Subject: Benchtop fraction collector

Dear design office,

We supply preparative chromatographs to research laboratories and want our own benchtop fraction collector beside them. We expect to sell 500 a year. It is a middle-priced instrument: cost matters, but a lost fraction costs our customer more.

It must hold at least 480 tubes of 10 x 75 mm, about 8.5 mm wide inside the mouth, and put the liquid inside every mouth. Reaching the next tube should take no more than 1.5 s, and nothing collected may drip between tubes. Tubes are loaded from the front, in units that weigh up to 50 N when full. Each machine ships with holders for at least 100 tubes. Allow 0.2 kg at the outlet for wetted parts and tubing.

Our line arrives from the left in 1.6 mm tubing, at up to 1 bar, with water, methanol or acetonitrile. Waste leaves through hose of 7 mm bore and 10 mm outside, to a bottle below the bench's front edge. A spilt tube must be caught, drained and reported, and must never reach the electrics.

The room is 440 mm wide, 830 mm deep and 720 mm high above the bench, over all tubing and hoses except our inlet line. Two people lift it, so keep it under 35 kg. It runs on 230 V through a C14 inlet, takes at most 150 W, and talks to our controller over a duplex optical link.

The front stays open while it works. Moving parts must stop when they meet a hand, and the upper front edge must bear 50 N from someone leaning on it. It has to pass IEC 61010-1.

Regards,
Product management, chromatography

**Design reasoning**

**What the brief asks of the machine**

The governing load cases are 0.2 kg at the outlet with the outlet farthest forward, three full units of 50 N on the bed, and a 50 N lean on the front. Solvent must stay away from the electrics in all of them.

**1. Move the outlet, not the tubes**

Racks of 6 x 10 tubes, at pitches of 13.4 and 11.4 mm, give 60 tubes each. Nine racks hold 540. They stand three deep in three trays, 99 mm apart.

- A bed that slides under a fixed outlet is 375 mm long and must travel 353 mm. That sweeps 728 of the 830 mm and accelerates 150 N of loaded trays. It loses.
- A bridge carried at both ends needs a second rail near the front, parallel to the first, where hands work. It loses too.
- I choose an arm that travels across the rear wall, with a head that runs along it and lowers the nozzle.

The tubes span 265 mm across. X travels 306 mm, which keeps arm and head inside the width. Y travels 430 mm, enough for all rows and a drain port behind them.

**2. Put the valve at the nozzle**

A valve on the tower would leave 0.79 mL in each metre of 1 mm bore after it switches. A three-way valve on the head leaves little more than the nozzle's 0.06 mL. Unpowered, it sends the flow to waste, and it does so during each move.

The nozzle travels 9.6 mm above the tubes and dips 14 mm, so it enters 4.4 mm. Z has 100 mm of stroke in all, which also serves shorter vessels.

**3. Carry the arm on two rails**

- I estimate the arm at 2.3 kg and the head with its load at 0.92 kg. Moment at the wall: 22.6 N x 0.25 m + 9.0 N x 0.5 m = 10 N m.
- Two 15 mm rails, 80 mm apart, turn this into a couple of 10 / 0.08 = 125 N. Both lie against shoulders cut in one set-up in a 10 mm aluminium beam.
- The arm is a 6063 extrusion, 39 mm wide, with its top and left wall 3.5 mm thick, and its floor and right wall 6.5 mm. Its root is milled from 7075.
- The 12 mm Y rail hangs under the arm, so drips don't fall on it.
- I estimate that the head's run to the front lowers the tip by 0.3 mm, still to be tested.

**4. Size the drives**

| Axis | Needs | Has |
|---|---|---|
| X | 3.2 kg x 1.5 m/s² = 4.8 N, plus friction | 26 N, 250 mm/s |
| Y | 0.9 kg x 1.5 m/s² = 1.4 N, plus friction | 20 N, 300 mm/s |
| Z | 0.42 kg x 9.81 = 4.1 N, plus friction | 15 N, 40 mm/s |

X and Y use 42 mm steppers with encoders and 16-tooth pulleys, 32 mm a turn, so a full step is 0.16 mm. Z uses a 28 mm stepper with its own screw of 4 mm lead. Optical sensors give home. Jacketed steel pins end each travel.

At a crawl, X could push with up to 0.33 N m / 0.0051 m = 65 N before it slips. Someone caught by the arm must be able to end that push even if stall detection fails, so the fascia has a stop button with a red head of 28 mm, below the gap between two tray handles. It latches, and cuts the motor drivers' 24 V without the processor, through a relay on the main board behind the partition, since breaking the motors' current in the fascia could light spilt solvent. The button itself breaks only the coil's 0.4 W / 24 V = 17 mA. Once it is released, nothing moves until the controller asks for a new start.

**5. Let spills fall to a gutter**

Slots in the trays and the stainless deck drop liquid into a stainless pan. Its floor falls 6 mm from the rear and 3 mm from the front to a gutter with a drain and an optical leak sensor. The drain's elbow is welded underneath a plain hole, so no rim holds liquid back in the gutter. A 2 mm steel partition keeps supply and main board behind the wet side. The arm's neck, 25 mm high, passes the rear wall through a slot of 30 mm.

**6. Pull the trays out under the head**

Racks can't be lifted freely under the arm, so each tray slides forward on a guide strip and comes right out. A spring detent holds it home, and a reed switch reports it.

**7. Guard the arm, leave the tubes open**

Two aluminium bars, 80 x 8 mm, carry a smoked acrylic front. For 50 N at a front corner, 534 mm ahead of the first screws, the bar sees 26,700 N mm / 7,580 mm³ = 3.5 MPa at its holes. Even trebled at a hole's edge, that is 11 MPa, where 6063-T6 yields at 170 MPa or more.

**8. Lead cables and tubes to a moving head**

- A flat cable rolls in a trough behind the upper liner, in a loop of about 16 mm radius, and serves the Y drive.
- Both liquid tubes and the head's cable share one spiral wrap. It arches from the tower over the arm and slides through a guide there.
- Both drain hoses are pinched by a saddle on the base's floor, so a tug stops short of their spigots.

**How each family is made at 500 a year**

- *Base, tower, pan, deck, covers:* laser-cut and bent sheet. It needs no large tools. Bends need flange length, and threads in thin sheet need pressed-in nuts.
- *X beam, carriages, arm root, the head's frame, shelf and nut block:* milled aluminium, with datum faces grouped by set-up.
- *Trays, handles, racks, drain cup:* moulded PP, for solvents and washing. Walls get draft.
- *Fascia:* moulded, for its bowed face. The PC-ABS drawn must give way to a plastic that resists the solvents.
- *Belt anchors and hose saddle:* printed PA12. No cutter reaches the anchors' toothed slots.
- *Guard:* sawn bar, milled acetal joints, thermoformed acrylic.
- *Bought:* motors, rails, belts, valve, sensors, 24 V supply, inlet, fan, buttons, fittings and fasteners.

**Order of assembly**

1. Weld the stiffeners into the base and fit the feet.
2. Complete the pan with drains, sensor and hoses. Lower it in, fit the saddle, then screw the deck on top.
3. Fit supply, board and cable trough to the partition and bolt it down.
4. Build the X drive with its carriage and pin it to the partition.
5. Bolt on the arm, slide in the lower liner, then hang the head and fit the arm covers.
6. Add uprights, cheeks, fascia, upper liner and guard.
7. Close the back and push in the trays.

For service, thirteen M3 screws free the back cover. With the right tray out, two openings in the deck reach the drain and the leak sensor.

**Check against the brief**

The model below still lacks three changes: the trays' catch, a falling waste hose and a solvent-proof fascia; it can't be released until they are in.

| Target | Verdict |
|---|---|
| 480 tubes | Met: 540, all within X and Y travel |
| Holders for 100 tubes | Met: two racks, 120 |
| Liquid inside every mouth | To be tested. Play of tray, rack, tier and tube plus half a step adds to 1.5 mm; a 3 mm tip in an 8.5 mm mouth has 2.75 mm |
| Next tube in 1.5 s | To be tested. Two dips of 0.35 s and a 32 mm move of 0.29 s make 1.0 s, before Z's ramps |
| No drips between tubes | To be tested |
| Units of 50 N | To be tested. Plain sheet would sag 3 mm under three full trays; the deck's folded edges reduce that |
| 0.2 kg at the outlet | Met in the Z drive: 4.1 N plus friction against 15 N; the arm's sag to be tested |
| 1.6 mm line, 1 bar, solvents | Fittings suit the line; pressure and the drain's rubber and silicone to be tested. Acetonitrile attacks the fascia's PC-ABS, which must give way to a resistant plastic |
| Waste hose 7 x 10 | Size met. As drawn, its end climbs 229 mm from a low loop; it must fall all the way to the bottle |
| Spills caught, drained, reported, kept from electrics | To be tested, also at the front board and the partition's cable openings |
| 440 x 830 x 720 mm | Width: 394 over screw heads; the wrap with the arm at either end to be tested. Depth: about 750 with hoses; whether the plugs behind fit in the other 80 has to be worked out. Height: 562 rigid, about 650 over the wrap when parked; other positions to be tested |
| 35 kg | Met: 30 kg. Lifting by the fascia's four screws to be tested |
| 230 V, C14, 150 W | Met: the 24 V side is fused at 3.15 A, or 76 W; at 80% efficiency that draws 95 W |
| Optical link | Duplex socket met; protocol to be agreed with the buyer |
| Stops at a hand | To be tested. Encoders and the Z driver detect a stall; the stop button works without them |
| 50 N on the front | Met in the bars; the sheet ears that hold them, the acetal joints and the acrylic's bond to be tested |
| IEC 61010-1 | To be tested |
| Middle price | Not costed |

Points still open, each with what it needs before release:

- Z has no brake. Without power, as after a press of the stop button, only friction and the motor's detent hold it. They must be shown to resist 4.1 N x 4 mm / 2π = 2.6 N mm; otherwise Z needs a brake.
- Over the last columns the wrap brushes the guard's bar, which therefore has rounded edges. A wear test must show that the wrap lasts, or its guide must move.
- A tray's handle is for pulling. A full tray needs a second hand underneath. Without it the tray could drop on someone's feet, so each needs a catch that halts it while its rear is still held down on the deck, and that only a hand under the tray releases; the catch's place and strength have to be worked out.

design.py (build123d, millimetres) builds the pieces and their assembly, and ends with product, the parts list, where each made piece names the folder of its shop programs. Its other words: bodies: what moves as one, the first standing still; joins: how the copies of a body hold; joints: a tree, each at 0 in the pose drawn; stops: copies that meet at the end of a range; couples: gears, screws, belts and cables; cables: drawn only; order: each copy with the way it comes from, and how far; show: about six seconds of the product at work; bends: pressed aside as the other moves; edge: stands at a table's edge; carries: the load of its use; yearly: how many are made in a year; spec: the ratings, loads, sizes and flows of such a product; drives: what moves each axis; tools: tool points with their payload; unit: two parts of one bought reducer or screw. Part 1 of 5:

FILE: design.py
"""Benchtop fraction collector: a Cartesian arm (X, Y, Z) carries a three-way valve over three pull-out trays."""
import functools
import math

from build123d import *


# ---------------------------------------------------------------- sizes: whole machine
# The origin lies on the bench, in the middle of the width, in the plane of the uprights' faces.
HALF = 195  # half the width
HEIGHT = 560
BACK = 185  # rear face of the electrics housing
FLOOR = 10  # underside of the base
PANEL = 1.5  # sheet of chassis, cheeks and deck; inside bend radii equal the thickness
INSIDE = HALF - PANEL
BENCH_EDGE = -536
X_RANGE, Y_RANGE, Z_RANGE = (-40, 266), (0, 430), (-2, 98)  # from the parked pose; X keeps arm and head within the width, and Z parks on its home sensor, under its stop

# Screws: pitch, clearance hole, cap head and button head (diameter, height), countersunk head, key
PITCH = {2.5: 0.45, 3: 0.5, 4: 0.7, 5: 0.8, 6: 1}
CLEAR = {2.5: 2.9, 3: 3.4, 4: 4.5, 5: 5.5}
CAP_HEAD = {3: (5.5, 3), 4: (7, 4), 5: (8.5, 5)}
BUTTON_HEADS = {2.5: (4.7, 1.4), 3: (5.7, 1.65), 4: (7.6, 2.2), 5: (9.5, 2.75)}
SUNK_HEAD = {3: 6.72, 5: 11.2}
KEY = {2.5: 1.5, 3: 2, 4: 2.5, 5: 3}
COUNTERBORE, COUNTERBORE_DEEP = 6, 3.2  # for M3 cap screws
DOWEL, DOWELS, DOWEL_TIGHT, DOWEL_SLIP, DOWEL_SLOT = 4, (10, 16), 3.98, 4.02, (7, 4.2)
PIN, PIN_L, PIN_TIGHT, PIN_SLIP, REAM_RUN_OUT = 3, 10, 2.98, 3.02, 0.7  # the head's dowels
TAPPING, TAPPING_PILOT = 2.9, 2.3
CLINCH = {3: (4.2, 6.3, 1.5), 4: (5.4, 7.9, 2), 6: (8.7, 11, 4)}  # self-clinching nuts: shank, body, height
CLINCH_HOLE = {d: sizes[0] for d, sizes in CLINCH.items()}

# ---------------------------------------------------------------- sizes: base
CHASSIS_FRONT = -456
BRACKET_T, BRACKET_Y, BRACKET_H, BRACKET_LEG = 2, (-480, -404), 32, 16.5  # two angles carry the fascia
LEDGE_X, LEDGE_Z, LEDGE_END = 163, 52.5, 22  # the returns that carry pan and deck
REAR_LIP_HALF, REAR_LIP_TOP = 172, 30
FEET = [(x, y) for x in (-177, 177) for y in (-365, 150)]
FOOT_D, FOOT_STUD = 25, 10
OUTLET_X, HOSE_SLOT = (150, 162), (140, 172, -450, -399)  # the drain hoses leave through the floor
HOSE_CLIP, HOSE_CLIP_Y, HOSE_GRIP, HOSE_CLIP_PITCH = (42, 10, 13), -392, 9, 34  # a saddle pinches both hoses on the floor just behind that slot
HOSE_CLIP_X = sum(OUTLET_X) / 2
HOSE_CLIP_SCREWS = [(HOSE_CLIP_X + side * HOSE_CLIP_PITCH / 2, HOSE_CLIP_Y) for side in (-1, 1)]
STIFFENER_X, STIFFENER_Y, STIFFENER_L = 65, -260, 360
STIFFENER_HALF, STIFFENER_CROWN, STIFFENER_H = 30, 15, 18
CHEEK_TOP, CHEEK_W, CHEEK_LIP, CHEEK_FRONT = 68, 22, 11, -462
CHEEK_Y, SIDE_SCREW_Z = CHEEK_FRONT / 2, 30
BRACKET_SCREWS = [(y, SIDE_SCREW_Z) for y in (-444, -414)]  # through cheek and chassis
CHEEK_SCREWS = [(CHEEK_Y, SIDE_SCREW_Z)] + [(2 * CHEEK_Y - y, z) for y, z in BRACKET_SCREWS]
INLET_TUBE_Y, INLET_TUBE_Z, INLET_TUBE_HOLE = -310, 57.5, 6  # the line from the detector enters over the pan's rim
PAN_T, PAN_HALF, PAN_RIM, PAN_FLOOR, PAN_SHELF, PAN_FRONT, PAN_REAR = 1, 161, 184, 33, 39, -464, 21
PAN_LINE = [(PAN_FRONT, 36), (-345, PAN_FLOOR), (-315, PAN_FLOOR), (-56, PAN_SHELF), (PAN_REAR, PAN_SHELF)]  # its underside falls to a gutter
PAN_NOSE, PAN_BACK, PAN_SEAM = 45.5, 49.5, 1  # tops of the end walls; the sides stand out under the floor for the weld
SPILL_DRAIN, DRAIN_BORE, SPILL_FLANGE = (OUTLET_X[0], -330), 8, (16, 1)  # a plain hole in the gutter, with its elbow welded underneath
STUD_FLANGE, STUD_FLANGE_T = 4.5, 0.8  # of the weld stud that holds the leak sensor, and the weld pin that clocks the waste port
LEAK_SENSOR, LEAK_SENSOR_D, LEAK_SENSOR_H, LEAK_LUG, LEAK_LUG_T, STUD_L = (96, SPILL_DRAIN[1]), 20, 9, 17, 3, 8  # in the gutter
HAND_HOLE, HAND_HOLE_X, HAND_HOLE_Y = (36, 64), 27, -313.5  # two openings under the right tray, to wipe the sensor and clear the drain
DECK_TOP, DECK_LEFT, DECK_RIGHT, DECK_FRONT, DECK_REAR, DECK_LIP = 55, -172.5, 189, -460.5, -58, 11
DECK_STOP_X, DECK_STOP_H, DECK_HOLE, DECK_HOLE_D = (-96, 171), 20, (-164, -352), 2.5  # the trays stop against the rear upstand
DECK_STOP_HOLE, DECK_STOP_HOLE_D = (100, 67), 7
DECK_KERB, DRIP_HALF, DRIP_RISE = 8.5, 150, 6  # the right upstand, and the lip's ends, which lead drips inward
DECK_SLOT, DECK_SLOTS = (36, 5), [(-24, -8), (24, -8)]  # drain the deck under each handle
DECK_SCREWS = [(x, y) for x in (-168, 178.5) for y in (-404, -88)]
CHANNEL_X = (-160, -135)  # windows of the left channel
CHANNEL_WINDOWS = [(-447, -395), (-135, -95)]
CHANNEL_GAP = (-336, -175)
CHANNEL_CLIPS = [(-154, -415), (-154, -100)]
CLIP_T, CLIP_L, CLIP_H, CLIP_W, CLIP_FOOT = 0.5, 12, 11, 8, 9

# Fascia
FASCIA_CORNER, FASCIA_BOW, FASCIA_WALL = -490, 23, 2.5
FASCIA_R = (HALF**2 + FASCIA_BOW**2) / (2 * FASCIA_BOW)
FASCIA_AXIS = FASCIA_CORNER - FASCIA_BOW + FASCIA_R
FASCIA_CREASE, FASCIA_LEAN = 28, 2  # the lower band leans in
SHELF_Z, SHELF_SLOPE = 54.5, 0.15
FASCIA_BOSS_X, FASCIA_BOSS_PITCH = 181.5, 20
FASCIA_BOSSES = [(u * FASCIA_BOSS_X, SIDE_SCREW_Z + v * FASCIA_BOSS_PITCH / 2) for u in (-1, 1) for v in (-1, 1)]
BOSS_D = 6
LAMP_X, LAMP_Z, LAMP_W, LAMP_H, LAMP_DEEP, LAMP_PROUD = -156, 39.5, 3, 13, 8, 0.3
POWER_Z, POWER_SEAT, POWER_RECESS = 21.5, -494.5, 17
STOP_BUTTON, STOP_SEAT, STOP_RECESS = (-31.5, 29), -510, 22  # below the gap between two handles, so that a pull on a tray doesn't hit it
NAME_PLATE, NAME_PLATE_AT, NAME_PLATE_DEEP, FASCIA_BLEND = (80, 8.5), (-101, 18.5), 0.5, 1
FRONT_BOARD, FRONT_BOARD_Y, FRONT_BOARD_HOLES, FRONT_BOARD_SHIFT = (44, 13), -486, 36, 5
FRONT_PLUGS = {"main": (7, 3), "button": (-11, 0), "stop": (13, 0)}
BOARD_T, PLUG_H, WIRE, SIGNAL, CORE, HARNESS = 1.6, 8, 2, 2, 1.2, 3.5  # boards and their leads
HEAD_CABLE = 3  # it shares the overhead line with both tubes
FLAT_W, FLAT_T, FLAT_REACH, FLAT_MOUTH = 15, 0.3, 17, 5  # the flat cable, and how far it lies from its clamps' screws and its sockets' middles

# Drain port and hoses
PORT_TOP, CUP_W, CUP_L, CUP_H, CUP_SOCKET, CUP_WALL = 197, 24, 22, 10, 12, 1.5
PIPE_D, PIPE_WALL, PIPE_SOCKET = 12, 2, 8
WASTE_PORT, WASTE_PORT_L, WASTE_PORT_H, WASTE_Z = 25, 32, 38, 24  # the block at the pipe's foot
WASTE_PORT_LEFT, WASTE_PORT_LOW = WASTE_PORT / 2 - WASTE_PORT_L, PAN_SHELF + PAN_T
BULKHEAD, BULKHEAD_PITCH, BULKHEAD_HEAD = 16, 1.5, (24, 4)  # the elbow's stem and its hexagon
STEM_IN, STEM_THREAD, STEM_ROOM = 12, 14.5, 17  # how deep the block takes that stem, is tapped and is drilled
GASKET_D, GASKET_T, GASKET_FITTED = 24, 2, 1.6  # under the pan, squeezed by a fifth
SEAL_CORD, SEAL_SEAT, SEAL_SEAT_DEEP = 2, 21, 1.5  # the O-ring under the block, squeezed by a quarter
PORT_PIN_X, PORT_PIN_HOLE, PORT_PIN_ROOM = -15, 3.2, (5.5, 1)  # the block's hole for its pin, and the room for the pin's flange
PIPE_FOOT = WASTE_PORT_LOW + WASTE_PORT_H - PIPE_SOCKET
PIPE_L = PORT_TOP - CUP_H - PIPE_FOOT
HOSE, BARB, BARB_L, DRAIN_Z = 10, 7, 18, 21
DRAIN_DROP, HOSE_SEAT, BARB_CREST, BARB_TAPER = PAN_FLOOR - DRAIN_Z, 15, 8.2, 6  # each hose is pushed over a barb up to a collar
EAR_CLAMP_W, EAR_CLAMP_T, EAR_CLAMP_AT = 7, 0.6, 21  # and clamped between the two
ELBOW_X, ELBOW_Y, ELBOW_SKEW, ELBOW_LEAN = (157, 169), -553, 7, (27, 0)
JUNCTION, JUNCTION_LEGS = (119, ELBOW_Y, -200), (-20, 35, 187)

# ---------------------------------------------------------------- sizes: trays and racks
# A tray's origin lies on the deck, in the middle of its front wall's inner face.
TRAY_X, TRAY_PITCH, TRAY_Y = 18, 99, -441
TRAYS = [TRAY_X + k * TRAY_PITCH for k in (-1, 0, 1)]
TRAY_HALF, TRAY_FLOOR, TRAY_WALL, TRAY_H = 49, 2.5, 2.2, 33
POCKET_PITCH, POCKETS, DIVIDER_T, DIVIDER_H, POST_W, POST_R = 125, 3, 2.5, 15, 13, 2.5
TRAY_L = POCKETS * POCKET_PITCH
POCKET_L = POCKET_PITCH - DIVIDER_T
TRAY_SLOT, BRIDGE_Z, PAD_Z, PAD_X, PAD_Y = 12.6, 5, 7, 28, 12
TRAY_NOTCH, TRAY_KEY_X = (-30, -17), -23
POCKET_RIB, POCKET_RIB_X, POCKET_RIB_Z = 0.9, 38, 10  # they centre a rack within 0.4
MOUTH_L, MOUTH_Z, TRAY_HEEL = 14, 0.6, 1.6  # the slot's lead-in, and a chamfer that clears the bend of the deck's upstand
FLOOR_SLOT, FLOOR_SLOT_X, FLOOR_SLOT_Y = (6, 48), 38, 65
TRAY_WINDOW, TRAY_WINDOW_Y, TRAY_WINDOW_Z = (24, 14), 95, 18
TONGUE_L, HANDLE_SCREWS, HANDLE_SEAT = 20, [(-39.5, -7), (39.5, -7)], 22
HORN_X, HORN_END = 46, -33  # two horns of the tray bear under the handle's top
MAGNET_AT, MAGNET_D, MAGNET_H, MAGNET_FLOOR = (25, 310), 6, 3, 1
MAGNET_CUP, MAGNET_PLAY, MAGNET_LIP = 9.4, 0.2, 0.8
DRAFT = 0.6  # degrees on the walls of trays and racks
HANDLE_REAR, HANDLE_CORNER, HANDLE_BOW, HANDLE_TOP, HANDLE_SLOPE = -2.7, -37.5, 7, 35, 0.13
HANDLE_LIP, HANDLE_SKIRT, HANDLE_WALL = 21, 3.5, 2.5
DISH_W, DISH_Y, DISH_DEEP = 85, (-13, -14, -36), 1.4
STRIP_W, STRIP_T, STRIP_L, STRIP_SCREWS = 12, 2, 345, (119, 338, 24)
STRIP_START, STRIP_NOSE, STRIP_NOSE_L = 1.5, 4, 16
HOLD_DOWN_D, HOLD_DOWN_T = 15, 1  # the washer on each strip reaches over the tray's lips
DETENT_T, DETENT_W, DETENT_R, DETENT_OVERBEND = 0.6, 11, 2.5, 5
DETENT_WINGS, REBATE_HALF, REBATE_Z = (18, 10), 9.5, 1.6  # the wings hold the tray down against the hump
DETENT_LINE = [(333, STRIP_T + DETENT_T), (361, STRIP_T + DETENT_T), (370, 7.2), (374.2, 3.7)]  # upper face: root, knee, hump, tip
REED, REED_HOLES, REED_EAR, REED_FLANGE = (23, 6, 6), 14, 7.5, 3.5
REED_AT = (MAGNET_AT[0] - 7, MAGNET_AT[1])  # the magnet's pole lies over one blade, not over the gap
RACK_W, RACK_L, RACK_H, RACK_WALL, RACK_R, RACK_DRAFT = 93, 120, 126, 1.6, 3, 0.55
RIM_T, RIM_OPENING, RIM_R, RIM_TONGUE = 2, (82, 114), 4, 2.7
RACK_RIBS, RACK_STAYS, RACK_POSTS, RACK_STAY_FOOT, RACK_RIB = (49, 72, 87, 97, 106), 16, 41, 29, 1
RACK_WINDOW, RACK_WINDOW_X, RACK_WINDOW_Z = (29, 13), 18.5, 114.5
TIER, TIER_T, TIER_PITCH, TIERS = (91, 118), 2, 32, 2
TUBE_FLOOR, TUBE_FLOOR_H, TUBE_SEAT = (90.5, 117.5), 57.5, 5  # tubes of 10 x 75 (ISO 4142) stand 5 above the rim
RACK_DRAIN, RACK_DRAINS = 4, (36, 60)
TUBE_HOLE, TUBE_PITCH, TUBE_COUNT = 10.4, (13.4, 11.4), (6, 10)  # for tubes of 10
TIER_LEG, TIER_LEG_AT = (2.5, 14), (42.5, 45)

# ---------------------------------------------------------------- sizes: tower and guard
TOWER_BACK, HOUSING_TOP, COVER_T = 110, 330, 1
UPRIGHT_W, UPRIGHT_FLANGE_X = 23, 176
FRAME_T, FRAME_Y, FRAME_BACK, FRAME_HALF, FRAME_SIDE_TOP = 2, 62, 104, 179, 400  # partition
FRAME_EAR_Y, FRAME_EAR_Z = 96, (486, 552)  # its two ears carry the guard
FRAME_FOOT_SCREWS = [(x, 86) for x in (-165, -55, 55, 165)]
UPRIGHT_SCREWS = [(85, z) for z in (100, 240, 380)]
UPRIGHT_FOOT_SCREWS = [(y, SIDE_SCREW_Z) for y in (14, 90, 166)]
BACK_SCREWS_HIGH = [(x, z) for x in (-184, 184) for z in (360, 530)]
BACK_SCREWS_LOW = [(x, z) for x in (-184, 184) for z in (80, 300)] + [(-100, 22), (100, 22)]
FRAME_GROMMETS, GROMMET = [(-140, 32), (20, 70), (-170, 320)], 20
SLOT_GROMMET, FLAT_SLOT = (26, 12), (76, 543)
EARTH_SCREWS, COVER_EARTH_AT = [(-110, z) for z in (72, 86, 100)], (-70, 70)
SLOT = (404, 434)  # the arm's neck runs between the liners
LINER_Y, PILLAR_L = 10.5, 50
LINER_TOP, ROOF_FRONT = HEIGHT - COVER_T, 50  # the back cover's roof laps over the upper liner
LINER_FOOT, LINER_FOOT_HALF, LINER_FOOT_Y = 54, 165, -18  # the lower liner's flange
FOOT_NOTCH, FOOT_NOTCHES = (18, 3), (52, 132)  # in its front edge
LINER_RETURN_HALF, LINER_RETURN_Y, LINER_EAR_Y, LINER_EAR_Z = 170, 8, 21, (486, 553)  # the upper liner's flanges
LOWER_LINER_HALF = 178  # pushed to one side, it swings out between the uprights
LINER_SCREWS = [(161, 64), (-131, 64), (-160, 350), (160, 350)]
THUMB_SCREWS = [(-156, 158), (-156, 237)]
TOP_SCREWS = [(x, 90) for x in (-150, 0, 150)]
SLEEVE, GUIDE = 7, 10  # the overhead line, with a bore of 6, and the eye on the arm that it slides through
TUBE, WASTE_TUBE, TUBE_CLAMP = 1.6, 2.5, 4.2  # PTFE, with bores of 1 and 1.5, and the clamps that hold both
SLEEVE_X, SLEEVE_CLIP_Z = -179, 546
SLEEVE_HOLE = (-171, 498)  # clear of the liner's bend
TROUGH_T, TROUGH_X, TROUGH_Z, TROUGH_FLOOR_Y, TROUGH_SIDE_TOP = 1, (-176, 170), (500, 545), 40, 533  # the flat cable rolls in it
TROUGH_ROOF_Y, TROUGH_ROOF_END, TROUGH_CLAMP_X, LOOP_AHEAD = 25, 55, 45, 27
TROUGH_SCREWS = [(x, 526) for x in (-150, 0, 150)]
GUARD_LOW, GUARD_T, GUARD_R, GUARD_JOINT, GUARD_ROOT = 480, 8, 1, -368, 105
LINER_HALF = INSIDE - GUARD_T
GUARD_H = HEIGHT - GUARD_LOW
GUARD_Z = GUARD_LOW + GUARD_H / 2
GUARD_FRONT_SCREWS, GUARD_REAR_SCREWS = ([(y, GUARD_Z + z) for z in (-23, 23)] for y in (11, 78))  # into the ears of liner and frame
GUARD_SCREWS = GUARD_FRONT_SCREWS + GUARD_REAR_SCREWS
GUARD_TAP_DEEP, JOINT_REAR_R = 9, 2
JOINT_T, JOINT_L, JOINT_R, JOINT_SCREWS, WING_SCREWS, WING_SCREW_Y = 10.5, 20, 3, (-21, 0, 21), (-14, 14), -13
JOINT_LEAN = (12, 15)  # its front leans back at both ends
WING_START, WING_FLANGE = -7, 16
SCREEN_CORNER, SCREEN_BOW, SCREEN_T, SCREEN_CREASE, SCREEN_LOW, SCREEN_SETBACK = -523, 22, 3, 479, 457, 20
SCREEN_R = (HALF**2 + SCREEN_BOW**2) / (2 * SCREEN_BOW)
SCREEN_AXIS = SCREEN_CORNER - SCREEN_BOW + SCREEN_R

# Electrics behind the partition
SUPPLY_AT = (-90, 190)
MAIN_BOARD, MAIN_BOARD_AT, MAIN_BOARD_HOLES, BOARD_STANDOFF, STANDOFF_D = (150, 100), (70, 230), (140, 90), 8, 4.2
MAIN_PLUGS = {"supply": (66, -20), "x motor": (-52, 43), "x encoder": (-32, 43), "arm": (MAIN_BOARD_AT[0] - FLAT_SLOT[0], 44), "head": (26, 43), "x home": (52, 43), "fan": (-68, 0), "link": (-52, -43),
              "tray 1": (-32, -43), "tray 2": (-20, -43), "tray 3": (-8, -43), "leak": (10, -43), "front": (40, -43)}
FAN_AT, INLET_AT, INLET_CUT, LINK_AT, LINK_CUT = (100, 265), (-130, 90), (27.5, 47.5), (20, 90), (20, 11)
VENT, VENT_PITCH, VENT_COUNT, VENTS_AT = (4, 50), 10, 12, [(-90, 200), (110, 110)]

# ---------------------------------------------------------------- sizes: drives
# Rails: width, height, waist, hole pitch, counterbore depth, block top, gap, block width, length, steel length, holes along, across, thread depth
RAIL = {
    15: dict(w=15, h=10, waist=12.6, pitch=40, sink=4.5, top=16, gap=4, wide=32, long=42.1, steel=26.7, along=20, across=25, deep=4),
    12: dict(w=12, h=8, waist=10, pitch=25, sink=4.5, top=13, gap=3, wide=27, long=45.4, steel=32.4, along=20, across=20, deep=3.5),
    9: dict(w=9, h=6.5, waist=7.4, pitch=20, sink=3.5, top=10, gap=2, wide=20, long=28.9, steel=18.9, along=10, across=15, deep=3),
}
# Each rail's stop pins: diameter, height, thread, stud length. They stand beside the rail and meet the block's flank, close to their foot.
STOP = {15: dict(d=8, high=8, thread=5, stud=8)} | dict.fromkeys((12, 9), dict(d=6, high=6, thread=3, stud=6))
SHOULDER, Z_SHOULDER, RIB_W, LIP = 1.5, 1, 4, 2  # each rail is pushed against a milled shoulder, and each datum block against a lip
BELT_PITCH, PULLEY_TEETH, BELT_BACK, BELT_LAND, BELT_TOOTH = 2, 16, 0.38, 0.25, 0.7  # GT2
PITCH_R = PULLEY_TEETH * BELT_PITCH / (2 * math.pi)
PULLEY_FLANGE, PULLEY_GAP, SHAFT_D, SHAFT_FLAT, SET_SCREW_L = 13, 0.5, 5, 2, 4
PULLEY_HUB, SET_SCREW_AT = -2.7, -0.6  # the hub lies in the pilot hole of the motor's plate
NEMA17, NEMA17_HOLES, NEMA11, NEMA11_HOLES, PILOT = 42.3, 31, 28, 23, 22  # NEMA 17 and 11 faces
ENCODER, ENCODER_L = (34, 29), 11  # a kit encoder on the motor's tail; its lead leaves sideways
NEMA17_DEEP, NEMA11_DEEP, X_SHAFT, Y_SHAFT = 4.5, 2.5, 24, 14
IDLER_PLATE_T, IDLER_PLATE_W, IDLER_PLATE_ENDS, IDLER_SLOTS, IDLER_SLOT_W, IDLER_TRAVEL = 5, 16, (-6, 40), (19, 32), 3.6, 4
ANCHOR_L, ANCHOR_PLAY, AXLE_R, RACE_R = 12, 0.1, 2.4, 3.5
SENSOR_L, SENSOR_W, SENSOR_T, SENSOR_SLOT, SENSOR_HOLES, SENSOR_HOLES_BACK = 16, 13.4, 6, 6, 8, 13

# X drive: its origin lies in the middle of the beam's front face.
X_BEAM_T, X_BEAM_HALF, X_BEAM_H, X_BEAM_CORNER = 10, 190, 114, (12, 27)  # its upper corners clear the guard
X_DRIVE = (0, FRAME_Y - X_BEAM_T, 437)
X_RAIL_Z, X_RAIL_L, X_BELT_W, X_MOTOR_L, X_MOTOR_SINK = 40, 348, 9, 34, 4
X_MOTOR, X_CENTRES, X_SENSOR = 169, 350, (-159, 16)
X_IDLER = X_MOTOR - X_CENTRES
X_CARRIAGE = -106  # as parked
X_RAIL_X = X_CARRIAGE + sum(X_RANGE) / 2
X_STOPS = [X_CARRIAGE + end + side * (RAIL[15]["long"] + STOP[15]["d"]) / 2 for end, side in zip(X_RANGE, (-1, 1))]
X_STOP_Z = 11 - X_RAIL_Z  # above the lower rail
X_BEAM_SCREWS = [(x, z) for x in (-170, 0, 170) for z in (-50, 50)]  # the corner ones take the arm's moment to the frame's ears and flanges
X_BEAM_DOWELS = [(-125, 0), (110, 0)]
CARRIAGE_T, CARRIAGE_W, CARRIAGE_H, CARRIAGE_SINK = 10, 42, 134, 5
POST_SCREWS, POST_DOWELS, POST_WAIST_SCREW = (-59, -41, 46, 59), (-50, 28), (2.3, 3)
X_ANCHOR_X, X_ANCHOR_SCREWS, CARRIAGE_CLIP = -6, [(15, 12.5), (15, 19.5)], (18, 4)
ARM_BOARD, ARM_BOARD_AT, ARM_BOARD_PITCH, ARM_BOARD_LIFT, BOARD_TAP_DEEP = (33, 34), (2.5, 6.5), 23, 5, 8.5  # on top of the carriage
ARM_BOARD_HOLES = [(u * ARM_BOARD_PITCH / 2, -CARRIAGE_T / 2 - ARM_BOARD_AT[1]) for u in (-1, 1)]
ARM_PLUGS = {"flat": (4, ARM_BOARD_HOLES[0][1] + FLAT_REACH), "y drive": (0, ARM_BOARD_HOLES[0][1])}

# Arm: its origin lies on the Y motor's face, at the height of the belt's middle and in the plane of the uprights.
ROOT_T, WEB_T = 14, 5
ARM = (X_CARRIAGE - ROOT_T / 2, 0, 452)
ARM_REAR, ARM_SEAM, ARM_FRONT, ARM_LEFT, ARM_RIGHT, ARM_TOP = -4.5, -242, -493, -40, 17, 23
ARM_LOW, ARM_SKIRT, ARM_CHIN = -46, -32, -454
BEAM_LOW, BEAM_TOP, BEAM_FLOOR, BEAM_WALL, BEAM_NOTCH, BEAM_REAR, BEAM_END = -28, 10, 6.5, 3.5, -49, -2.5, -491.5
BEAM_TONGUE_W, BEAM_TONGUE_END = 16, 24  # the floor runs on beside neck and post, and stiffens them sideways
NECK_LOW, NECK_TOP, NECK_STEP, NECK_END, WEB_LOW, WEB_TOP, WEB_END, ROOT_R = -46, -21, -29, -10, -39, 21, -105, 4.5
POST_BACK = X_DRIVE[1] - RAIL[15]["top"] - CARRIAGE_T
POST_Z, POST_T, POST_BELLY = X_DRIVE[2] - ARM[2], 10, 4
LAP_SCREWS, LAP_DOWELS = [(y, z) for y in (-61, -95) for z in (-15, 0)], [(-78, -15), (-78, 0)]
FLOOR_SCREWS, TONGUE_SCREW = [(y, BEAM_LOW + BEAM_FLOOR / 2) for y in (-38, -24, 2)], (19, BEAM_LOW + BEAM_FLOOR / 2)
FLOOR_SCREW_DEEP = 8
Y_RAIL_X, Y_RAIL_L, Y_BLOCK, Y_BELT_W, Y_MOTOR_L = -18, 475, -32.2, 6, 26
Y_RAIL_Y = Y_BLOCK - Y_RANGE[1] / 2
Y_STOPS = [Y_BLOCK - end + side * (RAIL[12]["long"] + STOP[12]["d"]) / 2 for end, side in zip(Y_RANGE, (1, -1))]
Y_STOP_X = Y_RAIL_X + 9.5  # on the rail's shoulder
Y_MOTOR, Y_CENTRES, Y_SENSOR, Y_ANCHOR_Y = -26, 456, (-29, -31), -39
Y_IDLER = Y_MOTOR - Y_CENTRES
Y_ANCHOR_X, Y_ANCHOR_SCREWS, Y_ANCHOR_SINK, Y_ANCHOR_CHAMFER = (5.5, 14), [(9.8, -37.5), (9.8, -48.5)], 2.6, 1.3
COVER_SCREWS_REAR, COVER_SCREWS_FRONT, COVER_SCREW_Z = (-70, -215), (-270, -465), -6
GUIDE_SCREW, BEAM_CLIP = (2, -275), (-10, -96)

# Head: its origin lies in the middle of the Z frame's upper rear edge.
Y_CARRIAGE_T = 6
HEAD = (-95, -7, ARM[2] + BEAM_LOW - RAIL[12]["top"] - Y_CARRIAGE_T)
HEAD_HALF, Z_FRAME_T, Z_FRAME_L, HEAD_SCREWS_X, HEAD_PINS_X, PIN_DEEP = 15, 8, 184, 5, 11.5, 5
Y_CARRIAGE_X, Y_CARRIAGE_Y, OUTRIGGER = (-50, -4), -48, -13
Z_BLOCK, Z_RAIL_L, Z_AXIS = -63, 129, -29
Z_RAIL_Z = Z_BLOCK - sum(Z_RANGE) / 2
Z_STOP_X = 7.5  # the pins meet the block's flank, so they can be lower than the rail, and the valve passes well over them
Z_STOPS = [Z_BLOCK - end + side * (RAIL[9]["long"] + STOP[9]["d"]) / 2 for end, side in zip(Z_RANGE, (1, -1))]
SHELF_TOP, SHELF_T, SHELF_FRONT = -34, 6, -47
HEAD_TAP_DEEP, SHELF_TAP_DEEP, SENSOR_TAP_DEEP, NUT_TAP_DEEP = 7, 8, 4.8, 6
Z_MOTOR_L, LEAD_SCREW_D, LEAD_SCREW_L, LEAD = 32, 6, 120, 4
NUT_FLANGE, NUT_FLANGE_T, NUT_BARREL, NUT_BARREL_L, NUT_HOLES, NUT_SEAT = 18, 3, 8, 10, 13, 8.02
NUT_BLOCK_X, NUT_BLOCK_T, NUT_BLOCK_Z = (-11, 13), 22.5, (Z_BLOCK - 30, Z_BLOCK + 18)
NUT_BLOCK_Y = -Z_FRAME_T - RAIL[9]["top"]
SLIDE_T, SLIDE_FRONT, SLIDE_TOP, SLIDE_LOW, SLIDE_TAIL, SLIDE_FLAG = 2, -51, -54, -156, -183, 7
SLIDE_GUSSET, SLIDE_STRIP = (2, 7), 7.5  # the front leg narrows to a strip beside the valve's fittings; wide enough to bend
SLIDE_PATTERN, SLIDE_PIN_DEEP = (12, 24), 8.5  # two screws on one diagonal, two dowels on the other
SLIDE_SCREWS, SLIDE_PINS = ([(Z_AXIS + side * SLIDE_PATTERN[0] / 2, Z_BLOCK), (Z_AXIS - side * SLIDE_PATTERN[0] / 2, Z_BLOCK - SLIDE_PATTERN[1])] for side in (1, -1))
SLIDE_VENT, SLIDE_VENT_AT, SLIDE_VENT_PITCH = (8, 2), (-6, -139), 4.5
HEAD_CLIP = (-Z_FRAME_T / 2, -13)
VALVE_Z, VALVE_BODY, VALVE_COIL, VALVE_COIL_L, VALVE_HOLES = -171, (22, 24, 24), 25, 29, 16
COIL_CAP, COIL_SEAM = 8, 0.5
VALVE_X = HEAD_HALF - SLIDE_T - VALVE_BODY[0] / 2
PORT_THREAD, PORT_PITCH, PORT_DEEP, PORT_BORE, VALVE_PORTS = 6.35, 0.907, 6, 1.5, [(0, -2), (0, 7)]  # 1/4-28 UNF, flat bottom
PORT_CORE, PORT_TAPPED, FERRULE_D, FITTING_IN = 5.45, 4.6, 5.2, 4.2  # a fitting's ferrule seals on that bottom
NOZZLE_NECK, NOZZLE_HEAD, NOZZLE_TIP, NOZZLE_BORES = (5, 2), (9, 8), (3, 7), (2, 1)  # diameter and length; of the bores, both diameters
NOZZLE_CHAMFER = 0.6
DRAIN_PORT = (HEAD[0] + VALVE_X, HEAD[1] + Z_AXIS)

# Enclosed power supply, as sold
SUPPLY_L = 129  # length
SUPPLY_W = 97  # width
SUPPLY_H = 30  # height
SUPPLY_HOLES = [[-52.5, -38.5], [-52.5, 38.5], [52.5, -38.5], [52.5, 38.5]]  # threaded holes in the base, x and y
SUPPLY_THREAD = 3  # their thread
SUPPLY_SCREW_IN = 2  # how deep a screw may enter the base
SUPPLY_ENDS = 7  # screw terminals
SUPPLY_PITCH = 9.5  # terminals, centre to centre
SUPPLY_STEP = 17  # length of the terminals' end
SUPPLY_VENTS = [12, 10]  # ventilation holes along and across
SUPPLY_VENT_X = -8.5  # middle of the ventilation holes
SUPPLY_FAN = []  # fan diameter; none if it cools by itself

# Mains inlet with switch and fuse, as sold
INLET_W = 31  # overall width
INLET_H = 51.5  # overall height
INLET_CORE = 31  # width of the flange without its screw lugs
INLET_T = 3  # flange thickness
INLET_CUT_W = 27.5  # cut-out width
INLET_CUT_H = 47.5  # cut-out height
INLET_CUT_R = 2  # largest corner radius of the cut-out
INLET_SCREWS = []  # screws from the middle, along x; none if it snaps in
INLET_SCREW = 3.4  # screw hole, countersunk for M3
INLET_CLIPS = [-1, 1]  # sides with a snap, -1 and 1; none if it is screwed
INLET_PANEL = 1  # panel thickness (snap-in: exact, screwed: the most)
INLET_INLET_Y = -13.5  # middle of the inlet from the middle of the cut-out
INLET_FUSE_Y = [0.3]  # middle of the fuse drawer; none without a fuse
INLET_SWITCH_Y = 14  # middle of the switch
INLET_TILT = 9  # the rocker's tilt to either side
INLET_BEHIND = 24  # depth of the body behind the panel's outside
INLET_TAB = 4.8  # tab width, 0.8 thick
INLET_TAB_L = 8  # tab length

# Fan, as sold
FAN_S = 60  # side of the square frame
FAN_T = 25  # depth of the frame
FAN_P = 50  # pitch of the four screw holes
FAN_HOLE = 4.3  # screw hole
FAN_FL = 4  # thickness of each of the two flanges
FAN_BORE = 57  # air duct's inner diameter
FAN_HUB = 31  # rotor hub's diameter
FAN_BLADES = 7  # blades
FAN_ARMS = 3  # struts that hold the motor
FAN_ARM = 3  # depth of the struts
FAN_WIRE = 1.2  # lead's outer diameter

# Push button, as sold
BUTTON_BARREL = 12  # barrel thread, major diameter
BUTTON_HEAD = 14  # head diameter
BUTTON_HEAD_H = 1.5  # head height
BUTTON_BUTTON = 9  # button diameter
BUTTON_RAISE = 0.3  # how far the button stands above the head
BUTTON_TRAVEL = 1.5  # button travel
BUTTON_THREAD_L = 12  # threaded length behind the panel's front
BUTTON_DEPTH = 18  # depth behind the panel's front, without the tabs
BUTTON_TABS = [[-2.5, 0], [2.5, 0]]  # tabs' places, x and y
BUTTON_TAB_L = 5  # tab length
BUTTON_NUT = 14  # nut across flats
BUTTON_PANEL = 2  # panel thickness for which the nut is drawn
BUTTON_RING = []  # diameter of the light ring, on lit sizes

# Stop button, as sold
STOP_BARREL = 16  # barrel thread, major diameter
STOP_BEZEL = (20, 4)  # bezel diameter and height
STOP_HEAD = (28, 9, 18)  # head diameter, and its underside and top above the panel's front
STOP_STEM = (10, -4)  # stem diameter, and its lower end
STOP_TRAVEL = 4  # head travel
STOP_THREAD_L = 12  # threaded length behind the panel's front
STOP_DEPTH = 26  # depth behind the panel's front, without the tabs
STOP_TABS = (-3, 3)  # tabs' places, one above the other
STOP_TAB_L = 5  # tab length
STOP_NUT = (19, 3)  # nut across flats, and its height


# ---------------------------------------------------------------- features
# A feature along "x" is sketched in (y, z), one along "y" in (x, z), one along "z" in (x, y).
CUT = Mode.SUBTRACT
WAY = {"x": Vector(1, 0, 0), "y": Vector(0, 1, 0), "z": Vector(0, 0, 1)}


def across(axis, at):
    return {"x": Plane.YZ.offset(at), "y": Plane.XZ.offset(-at), "z": Plane.XY.offset(at)}[axis]


def point(axis, spot, at):
    return across(axis, at).from_local_coords(tuple(spot))


def grid(centre, pitch):
    """Four spots on a rectangle."""
    return [(centre[0] + u * pitch[0] / 2, centre[1] + v * pitch[1] / 2) for u in (-1, 1) for v in (-1, 1)]


def outline(axis, at, corners):
    """A polygon; a corner with a third number is rounded to that radius."""
    with BuildSketch() as sketch:
        with BuildLine():
            Polyline(*[c[:2] for c in corners], close=True)
        make_face()
        for u, v, radius in (c for c in corners if len(c) > 2):
            fillet(sketch.vertices().sort_by_distance((u, v, 0))[0], radius)
    return across(axis, at) * sketch.face()


def prism(axis, corners, start, end, mode=Mode.ADD):
    extrude(outline(axis, start, corners), amount=abs(end - start), dir=WAY[axis] * math.copysign(1, end - start), mode=mode)


def slab(x, y, z, mode=Mode.ADD):
    """A block between three pairs of faces."""
    with Locations((min(x), min(y), min(z))):
        Box(abs(x[1] - x[0]), abs(y[1] - y[0]), abs(z[1] - z[0]), align=Align.MIN, mode=mode)


def rounds(axis, spots, d, start, end, mode=Mode.ADD):
    with BuildSketch(across(axis, start)) as sketch:
        with Locations(*spots):
            Circle(d / 2)
    extrude(sketch.sketch, amount=abs(end - start), dir=WAY[axis] * math.copysign(1, end - start), mode=mode)


def holes(axis, spots, d, start, end):
    rounds(axis, spots, d, start, end, CUT)


def windows(axis, spots, size, radius, start, end, mode=CUT):
    """Rectangles with round corners; a slot if the radius is half the width."""
    with BuildSketch(across(axis, start)) as sketch:
        with Locations(*spots):
            if 2 * radius >= min(size):
                SlotOverall(max(size), min(size), rotation=0 if size[0] > size[1] else 90)
            else:
                RectangleRounded(*size, radius)
    extrude(sketch.sketch, amount=abs(end - start), dir=WAY[axis] * math.copysign(1, end - start), mode=mode)


def cones(axis, spots, d_start, d_end, start, end, mode=Mode.ADD):
    way = WAY[axis] * math.copysign(1, end - start)
    with Locations(*[Plane(point(axis, s, start), z_dir=way) for s in spots]):
        Cone(d_start / 2, d_end / 2, abs(end - start), align=(Align.CENTER, Align.CENTER, Align.MIN), mode=mode)


def blind_taps(axis, spots, d, face, bottom):
    """Threads down to bottom, drilled three pitches deeper."""
    holes(axis, spots, d, face, bottom)
    holes(axis, spots, d - PITCH[d], face, bottom + math.copysign(3 * PITCH[d], bottom - face))


def blind_reams(axis, spots, d, face, bottom):
    """Reamed down to bottom, and drilled a little deeper."""
    holes(axis, spots, d, face, bottom)
    holes(axis, spots, round(d - 0.2, 1), face, bottom + math.copysign(REAM_RUN_OUT, bottom - face))


def countersinks(axis, spots, d, face, far):
    holes(axis, spots, CLEAR[d], face, far)
    cones(axis, spots, SUNK_HEAD[d], CLEAR[d], face, face + math.copysign((SUNK_HEAD[d] - CLEAR[d]) / 2, far - face), CUT)


def counterbores(axis, spots, face, far, deep=COUNTERBORE_DEEP):
    holes(axis, spots, CLEAR[3], face, far)
    holes(axis, spots, COUNTERBORE, face, face + math.copysign(deep, far - face))


def bent(axis, line, t, start, end, radius=None):
    """Sheet of thickness t, lying to the left of a line of corners, with a bend at each."""
    radius, spots = radius or t, [Vector(*p) for p in line]
    ways = [(b - a).normalized() for a, b in zip(spots, spots[1:])]
    near, far = [], []
    for spot, before, after in zip(spots, [ways[0], *ways], [*ways, ways[-1]]):
        inner = spot + Vector(-before.Y - after.Y, before.X + after.X) * (t / (1 + before.dot(after)))
        turn = before.cross(after).Z
        radii = [(), ()] if abs(turn) < 1e-9 else [(radius + t,), (radius,)] if turn > 0 else [(radius,), (radius + t,)]
        near.append((spot.X, spot.Y, *radii[0]))
        far.append((inner.X, inner.Y, *radii[1]))
    prism(axis, near + far[::-1], start, end)


def leaning(height, degrees=DRAFT):
    return height * math.tan(math.radians(degrees))


def wall(x, y, z, mode=Mode.ADD, degrees=DRAFT):
    """A moulded wall that thins on all sides from z[0] toward z[1]."""
    lean = leaning(abs(z[1] - z[0]), degrees)
    (x0, x1), (y0, y1) = sorted(x), sorted(y)
    loft([outline("z", at, [(x0 + d, y0 + d), (x1 - d, y0 + d), (x1 - d, y1 - d), (x0 + d, y1 - d)]) for at, d in zip(z, (0, lean))], ruled=True, mode=mode)


def turned(profile, centre=(0, 0), mode=Mode.ADD):
    """A body of revolution about an upright axis, from corners (radius, z)."""
    revolve(Pos(*centre) * outline("y", 0, profile), Axis((*centre, 0), (0, 0, 1)), mode=mode)


def rail_holes(size, length):
    pitch = RAIL[size]["pitch"]
    count = int((length - 12) // pitch) + 1
    return [(k - (count - 1) / 2) * pitch for k in range(count)]


def clip_reach(d):
    """From a P-clip's cable to its screw."""
    return d / 2 + 6


# ---------------------------------------------------------------- base
def make_chassis():
    rear, bend = BACK - COVER_T, 2 * PANEL
    with BuildPart() as chassis:
        bent("y", [(-LEDGE_X, LEDGE_Z), (-INSIDE, LEDGE_Z), (-INSIDE, FLOOR), (INSIDE, FLOOR), (INSIDE, LEDGE_Z), (LEDGE_X, LEDGE_Z)], PANEL, CHASSIS_FRONT, LEDGE_END)
        bent("y", [(-INSIDE, LEDGE_Z - 2 * bend), (-INSIDE, FLOOR), (INSIDE, FLOOR), (INSIDE, LEDGE_Z - 2 * bend)], PANEL, LEDGE_END, rear - 2 * bend)
        bent("x", [(0, FLOOR), (rear, FLOOR), (rear, REAR_LIP_TOP)], PANEL, -REAR_LIP_HALF, REAR_LIP_HALF)
        holes("z", FEET, CLINCH_HOLE[6], FLOOR, FLOOR + PANEL)
        holes("z", FRAME_FOOT_SCREWS, CLEAR[4], FLOOR, FLOOR + PANEL)
        x0, x1, y0, y1 = HOSE_SLOT
        windows("z", [((x0 + x1) / 2, (y0 + y1) / 2)], (x1 - x0, y1 - y0), 6, FLOOR, FLOOR + PANEL)
        holes("z", HOSE_CLIP_SCREWS, CLEAR[3], FLOOR, FLOOR + PANEL)
        holes("z", DECK_SCREWS, CLINCH_HOLE[3], LEDGE_Z - PANEL, LEDGE_Z)
        holes("x", BRACKET_SCREWS, CLEAR[4], -HALF, HALF)
        holes("x", CHEEK_SCREWS, CLINCH_HOLE[4], -HALF, HALF)
        holes("x", UPRIGHT_FOOT_SCREWS, CLINCH_HOLE[3], -HALF, HALF)
        holes("y", BACK_SCREWS_LOW[-2:], CLINCH_HOLE[3], rear - PANEL, rear)
    return chassis.part


def make_fascia_bracket():
    """Built as the right one, about the height of its screws. It stands on edge against the chassis' wall, so the machine can be lifted by its fascia."""
    (front, rear), side = BRACKET_Y, INSIDE - PANEL
    with BuildPart() as bracket:
        bent("z", [(side - BRACKET_LEG, front), (side, front), (side, rear)], BRACKET_T, -BRACKET_H / 2, BRACKET_H / 2)
        holes("y", [(FASCIA_BOSS_X, v * FASCIA_BOSS_PITCH / 2) for v in (-1, 1)], CLEAR[3], front, front + BRACKET_T)
        holes("x", [(y, 0) for y, _ in BRACKET_SCREWS], CLINCH_HOLE[4], side - BRACKET_T, side)
    return bracket.part


def make_stiffener():
    with BuildPart() as hat:
        web = STIFFENER_CROWN - PANEL
        top = STIFFENER_H - PANEL
        bent("y", [(-STIFFENER_HALF, 0), (-web, 0), (-web, top), (web, top), (web, 0), (STIFFENER_HALF, 0)], PANEL, -STIFFENER_L / 2, STIFFENER_L / 2)
    return hat.part


CHEEK_INLET = (CHEEK_Y - INLET_TUBE_Y, INLET_TUBE_Z - FLOOR)


def make_cheek():
    """Built as the right one, about the middle of its outer lower edge."""
    top, half = CHEEK_TOP - FLOOR, -CHEEK_Y - 0.2
    with BuildPart() as cheek:
        bent("y", [(0, 0), (0, top), (-CHEEK_W, top), (-CHEEK_W, top - CHEEK_LIP)], PANEL, -half, half)
        holes("x", [(y - CHEEK_Y, z - FLOOR) for y, z in BRACKET_SCREWS + CHEEK_SCREWS], CLEAR[4], -PANEL, 0)
        holes("x", [CHEEK_INLET], INLET_TUBE_HOLE, -PANEL, 0)
    return cheek.part


def on_pan(x, y):
    """A place on the pan's floor, tilted with its fall."""
    (y0, z0), (y1, z1) = next((a, b) for a, b in zip(PAN_LINE, PAN_LINE[1:]) if y <= b[0])
    fall = (z1 - z0) / (y1 - y0)
    return Pos(x, y, z0 + fall * (y - y0)) * Rot(math.degrees(math.atan(fall)), 0, 0) * Pos(0, 0, PAN_T)


def make_pan():
    """Floor and end walls; its nose reaches under the deck's lip. A side is TIG welded to each edge, tight from end to end."""
    with BuildPart() as pan:
        bent("x", [(PAN_FRONT, PAN_NOSE), *PAN_LINE, (PAN_REAR, PAN_BACK)], PAN_T, PAN_T - PAN_HALF, PAN_HALF - PAN_T)
        holes("z", [DRAIN_PORT], BULKHEAD + 0.4, PAN_FLOOR, PAN_NOSE)
        holes("z", [SPILL_DRAIN], DRAIN_BORE, PAN_FLOOR, PAN_NOSE)
    return pan.part


def pan_side():
    """The right wall and its rim, without holes."""
    with BuildPart() as side:
        seam = [(y, z - PAN_SEAM) for y, z in PAN_LINE]
        prism("x", [*seam, (PAN_REAR, PAN_BACK), (CHASSIS_FRONT, PAN_BACK), (CHASSIS_FRONT, PAN_NOSE), (PAN_FRONT, PAN_NOSE)], PAN_HALF - PAN_T, PAN_HALF)
        bent("y", [(PAN_HALF, PAN_NOSE), (PAN_HALF, LEDGE_Z), (PAN_RIM, LEDGE_Z)], PAN_T, CHASSIS_FRONT, PAN_REAR)
    return side.part


def make_right_pan_side():
    with BuildPart() as side:
        add(pan_side())
        holes("z", DECK_SCREWS, CLEAR[3], LEDGE_Z, LEDGE_Z + PAN_T)
    return side.part


def make_left_pan_side():
    with BuildPart() as side:
        mirror(pan_side(), about=Plane.YZ)
        holes("z", DECK_SCREWS, CLEAR[3], LEDGE_Z, LEDGE_Z + PAN_T)
    return side.part


def tray_spots(spots):
    return [(x + u, TRAY_Y + v) for x in TRAYS for u, v in spots]


REED_STUDS = [(REED_AT[0] + u * REED_HOLES / 2, REED_AT[1] + REED_EAR) for u in (-1, 1)]
STRIP_NUTS = tray_spots([(0, y) for y in STRIP_SCREWS])
POCKET_FRONTS = [k * POCKET_PITCH for k in range(POCKETS)]
FLOOR_SLOTS = [(side * FLOOR_SLOT_X, front + FLOOR_SLOT_Y) for front in POCKET_FRONTS for side in (-1, 1)]

def make_deck():
    """What is spilt drops into the pan: through a slot under each of the trays' own, through those under the handles, or off the front lip."""
    low, bend, middle, stop = DECK_TOP - PANEL, 2 * PANEL, (DECK_FRONT + DECK_REAR) / 2, TRAY_Y + TRAY_L + PANEL
    front, rear, drip, channel = DECK_FRONT + bend + 2, stop - bend - 2, DECK_TOP - DECK_LIP, (3 - PAN_HALF, DECK_STOP_X[0] - 3)
    with BuildPart() as deck:
        bent("y", [(DECK_LEFT, low), (DECK_RIGHT, low), (DECK_RIGHT, DECK_TOP + DECK_KERB)], PANEL, front, rear)
        bent("x", [(middle, DECK_TOP), (DECK_FRONT, DECK_TOP), (DECK_FRONT, drip)], PANEL, DECK_LEFT, -DECK_LEFT)
        for side in (-1, 1):
            prism("y", [(side * DRIP_HALF, drip), (-side * DECK_LEFT, drip), (-side * DECK_LEFT, drip + DRIP_RISE)], DECK_FRONT, front, CUT)
        bent("x", [(middle, low), (stop, low), (stop, DECK_TOP + DECK_STOP_H)], PANEL, *DECK_STOP_X)
        bent("x", [(DECK_REAR, DECK_TOP - DECK_LIP + 1), (DECK_REAR, DECK_TOP), (middle, DECK_TOP)], PANEL, *channel)
        slab((DECK_LEFT, channel[0]), (rear, DECK_REAR - bend - 2), (low, DECK_TOP))
        x0, x1 = CHANNEL_X
        for y0, y1 in CHANNEL_WINDOWS:
            windows("z", [((x0 + x1) / 2, (y0 + y1) / 2)], (x1 - x0, y1 - y0), 2, low, DECK_TOP)
        y0, y1 = CHANNEL_GAP
        prism("z", [(DECK_LEFT, y0), (x1, y0, 2), (x1, y1, 2), (DECK_LEFT, y1)], low, DECK_TOP, CUT)
        windows("z", tray_spots(FLOOR_SLOTS), FLOOR_SLOT, 3, low, DECK_TOP)
        windows("z", tray_spots(DECK_SLOTS), DECK_SLOT, 3, low, DECK_TOP)
        windows("z", [(TRAYS[-1] + side * HAND_HOLE_X, HAND_HOLE_Y) for side in (-1, 1)], HAND_HOLE, 6, low, DECK_TOP)
        holes("z", [DECK_HOLE], DECK_HOLE_D, low, DECK_TOP)
        holes("y", [DECK_STOP_HOLE], DECK_STOP_HOLE_D, stop - PANEL, stop)
        holes("z", DECK_SCREWS, CLEAR[3], low, DECK_TOP)
        holes("z", STRIP_NUTS, CLINCH_HOLE[3], low, DECK_TOP)
        holes("z", tray_spots(REED_STUDS), 3, low, DECK_TOP)
    return deck.part


def make_channel_clip():
    with BuildPart() as clip:
        leg = CLIP_W / 2 - CLIP_T
        bent("y", [(-leg, 2.5), (-leg, CLIP_H), (leg, CLIP_H), (leg, 0), (leg + CLIP_FOOT, 0)], CLIP_T, -CLIP_L / 2, CLIP_L / 2, 1.5)
    return clip.part


def make_guide_strip():
    with BuildPart() as strip:
        half = [(STRIP_NOSE / 2, STRIP_START, 1.5), (STRIP_W / 2, STRIP_START + STRIP_NOSE_L, 10), (STRIP_W / 2, STRIP_L, 1)]
        prism("z", half + [(-x, y, r) for x, y, r in half[::-1]], 0, STRIP_T)
        holes("z", [(0, y) for y in STRIP_SCREWS], CLEAR[3], 0, STRIP_T)
    return strip.part


def make_detent_spring():
    with BuildPart() as leaf:
        bent("x", DETENT_LINE[::-1], DETENT_T, -DETENT_W / 2, DETENT_W / 2, DETENT_R)
        windows("z", [(0, STRIP_SCREWS[1])], DETENT_WINGS, 2, STRIP_T, STRIP_T + DETENT_T, Mode.ADD)
        holes("z", [(0, STRIP_SCREWS[1])], CLEAR[3], 0, BRIDGE_Z)
    return leaf.part


def bow(inset):
    """All that lies behind the fascia's bowed face, or inset from it."""
    radius = FASCIA_R - inset
    lean = FASCIA_LEAN * FASCIA_CREASE / (FASCIA_CREASE - FLOOR)
    with BuildPart() as drum:
        turned([(0, 0), (radius - lean, 0), (radius, FASCIA_CREASE), (radius, 2 * CHEEK_TOP), (0, 2 * CHEEK_TOP)], (0, FASCIA_AXIS))
    return drum.part


def fascia_body(inset):
    """The fascia as a solid, or the room inside it; it narrows toward the front by 1 degree."""
    def section(y):
        run = CHEEK_FRONT - y
        lean = leaning(run, 1)
        side, ear, top = HALF - inset - lean, HALF - CHEEK_W + inset + lean, CHEEK_TOP - inset - lean
        shelf, low = SHELF_Z - inset - run * SHELF_SLOPE, FLOOR + lean - inset
        return outline("y", y, [(-side, low), (side, low), (side, top), (ear, top), (ear, shelf), (-ear, shelf), (-ear, top), (-side, top)])

    with BuildPart() as body:
        loft([section(CHEEK_FRONT), section(FASCIA_CORNER - FASCIA_BOW - 2)], ruled=True)
        add(bow(inset), mode=Mode.INTERSECT)
        if not inset:
            fillet([e for e in body.edges() if e.geom_type != GeomType.LINE and e.center().Z > FASCIA_CREASE + 1 and e.center().Y < FASCIA_CORNER + 1], FASCIA_BLEND)
    return body.part


def bow_y(x, inset=0):
    return FASCIA_AXIS - math.sqrt((FASCIA_R - inset) ** 2 - x * x)


FRONT_BOARD_SCREWS = [(LAMP_X + FRONT_BOARD_SHIFT + u * FRONT_BOARD_HOLES / 2, LAMP_Z) for u in (-1, 1)]


def power_recess(mode=Mode.ADD):
    cones("y", [(LAMP_X, POWER_Z)], POWER_RECESS, POWER_RECESS + 2 * leaning(10, 2), POWER_SEAT, POWER_SEAT - 10, mode)


def make_fascia():
    power, stop = [(LAMP_X, POWER_Z)], [STOP_BUTTON]
    with BuildPart() as ribs:
        for spots, d, end in ((FASCIA_BOSSES, BOSS_D, BRACKET_Y[0]), (FRONT_BOARD_SCREWS, BOSS_D - 1, FRONT_BOARD_Y)):
            cones("y", spots, d, d + 2 * leaning(30), end, end - 30)
        cones("y", power, POWER_RECESS + 3.4, POWER_RECESS + 3.4 + 2 * leaning(15, 1), POWER_SEAT + 2, POWER_SEAT - 13)
        cones("y", stop, STOP_RECESS + 3.4, STOP_RECESS + 3.4 + 2 * leaning(8, 1), STOP_SEAT + 2, STOP_SEAT - 6)
        add(bow(FASCIA_WALL / 2), mode=Mode.INTERSECT)
    with BuildPart() as name_plate:
        windows("y", [NAME_PLATE_AT], NAME_PLATE, 1, FASCIA_CORNER - FASCIA_BOW, FASCIA_CORNER, Mode.ADD)
        add(bow(NAME_PLATE_DEEP), mode=CUT)
    with BuildPart() as fascia:
        add(fascia_body(0))
        add(name_plate.part, mode=CUT)
        add(fascia_body(FASCIA_WALL), mode=CUT)
        add(ribs.part)
        cones("y", FASCIA_BOSSES, TAPPING_PILOT + 0.1, TAPPING_PILOT - 0.1, BRACKET_Y[0], BRACKET_Y[0] - 9, CUT)
        cones("y", FRONT_BOARD_SCREWS, 1.8, 1.66, FRONT_BOARD_Y, FRONT_BOARD_Y - 7, CUT)
        power_recess(CUT)
        holes("y", power, BUTTON_BARREL + 0.2, POWER_SEAT, POWER_SEAT + 2)
        cones("y", stop, STOP_RECESS, STOP_RECESS + 2 * leaning(6, 2), STOP_SEAT, STOP_SEAT - 6, CUT)
        holes("y", stop, STOP_BARREL + 0.2, STOP_SEAT, STOP_SEAT + 2)
        slab((LAMP_X - LAMP_W / 2 - 0.02, LAMP_X + LAMP_W / 2 + 0.02), (bow_y(LAMP_X) - 2, bow_y(LAMP_X) + 4), (LAMP_Z - LAMP_H / 2, LAMP_Z + LAMP_H / 2), CUT)
    return fascia.part


def make_light_guide():
    with BuildPart() as guide:
        slab((-LAMP_W / 2, LAMP_W / 2), (0, LAMP_DEEP), (0.02 - LAMP_H / 2, LAMP_H / 2 - 0.02))
    return guide.part


def cup_body():
    """The drain cup as a solid; its rim lies on z = 0."""
    with BuildPart() as body:
        wall((-CUP_W / 2, CUP_W / 2), (-CUP_L / 2, CUP_L / 2), (0, -CUP_H), degrees=2)
        cones("z", [(0, 0)], PIPE_D + 2 * CUP_WALL + 2 * leaning(CUP_SOCKET, 1), PIPE_D + 2 * CUP_WALL, -CUP_H, -CUP_H - CUP_SOCKET)
    return body.part


def make_drain_cup():
    with BuildPart() as cup:
        add(cup_body())
        wall((CUP_WALL - CUP_W / 2, CUP_W / 2 - CUP_WALL), (CUP_WALL - CUP_L / 2, CUP_L / 2 - CUP_WALL), (0, CUP_WALL - CUP_H), CUT, 2)
        holes("z", [(0, 0)], PIPE_D - 2 * PIPE_WALL, 0, -CUP_H)
        cones("z", [(0, 0)], PIPE_D + 0.15, PIPE_D + 0.15 + 2 * leaning(CUP_SOCKET), -CUP_H, -CUP_H - CUP_SOCKET, CUT)  # it lifts off the pipe for washing
    return cup.part


def make_drain_pipe():
    with BuildPart() as pipe:
        rounds("z", [(0, 0)], PIPE_D, 0, PIPE_L)
        holes("z", [(0, 0)], PIPE_D - 2 * PIPE_WALL, 0, PIPE_L)
    return pipe.part


def make_waste_port():
    """The elbow's stem draws it down hard on the pan, over an O-ring, and a pin keeps it from turning. The pipe is welded into its top, and the valve's waste line ends in its side."""
    half, left, port, pin = WASTE_PORT / 2, WASTE_PORT_LEFT, [(0, WASTE_Z)], [(PORT_PIN_X, 0)]
    with BuildPart() as block:
        slab((left, half), (-half, half), (0, WASTE_PORT_H))
        holes("z", [(0, 0)], SEAL_SEAT, 0, SEAL_SEAT_DEEP)
        holes("z", pin, PORT_PIN_HOLE, 0, STUD_L + 1)
        holes("z", pin, PORT_PIN_ROOM[0], 0, PORT_PIN_ROOM[1])
        holes("z", [(0, 0)], BULKHEAD, 0, STEM_THREAD)
        holes("z", [(0, 0)], BULKHEAD - BULKHEAD_PITCH, 0, STEM_ROOM)
        holes("z", [(0, 0)], DRAIN_BORE, 0, WASTE_PORT_H)
        holes("z", [(0, 0)], PIPE_D, WASTE_PORT_H, WASTE_PORT_H - PIPE_SOCKET)
        holes("x", port, PORT_THREAD, left, left + PORT_TAPPED)  # 1/4-28 UNF, flat bottom
        holes("x", port, PORT_CORE, left, left + PORT_DEEP)
        holes("x", port, PORT_BORE, left, 0)
    return block.part


# ---------------------------------------------------------------- trays and racks
def tray_undersides(mode):
    """The hollows under a tray: bridges over the guide strip and its hold-downs, screw seats, the rear chamfer, and the rise of the horns."""
    for front in POCKET_FRONTS:
        span, half = (front + POCKET_L - 0.5, front + POCKET_PITCH + 0.5), REBATE_HALF
        slab((-half, half), span, (0, TRAY_FLOOR), mode)
        prism("y", [(-half, TRAY_FLOOR), (half, TRAY_FLOOR), (half - 0.1, BRIDGE_Z), (0.1 - half, BRIDGE_Z)], *span, mode)
    cones("z", HANDLE_SCREWS, 7.8, 7, 0, HANDLE_SEAT - TRAY_FLOOR, mode)
    prism("x", [(TRAY_L - TRAY_HEEL, 0), (TRAY_L, 0), (TRAY_L, TRAY_HEEL)], -TRAY_HALF, TRAY_HALF, mode)
    for side in (-1, 1):
        prism("x", [(-TONGUE_L, 0), (HORN_END, 0), (HORN_END, HANDLE_LIP)], side * (HORN_X - TRAY_WALL), side * HORN_X, mode)


def tray_horn(side):
    """A rib as deep as the front wall: it bears under the handle's top, while the screw at its root holds the handle down."""
    with BuildPart() as horn:
        wall((side * (HORN_X - TRAY_WALL), side * HORN_X), (HORN_END, -1), (0, TRAY_H))
        prism("x", [(HORN_END, handle_ceiling(HORN_END)), (0, handle_ceiling(0)), (0, 50), (HORN_END, 50)], -TRAY_HALF, TRAY_HALF, CUT)
    return horn.part
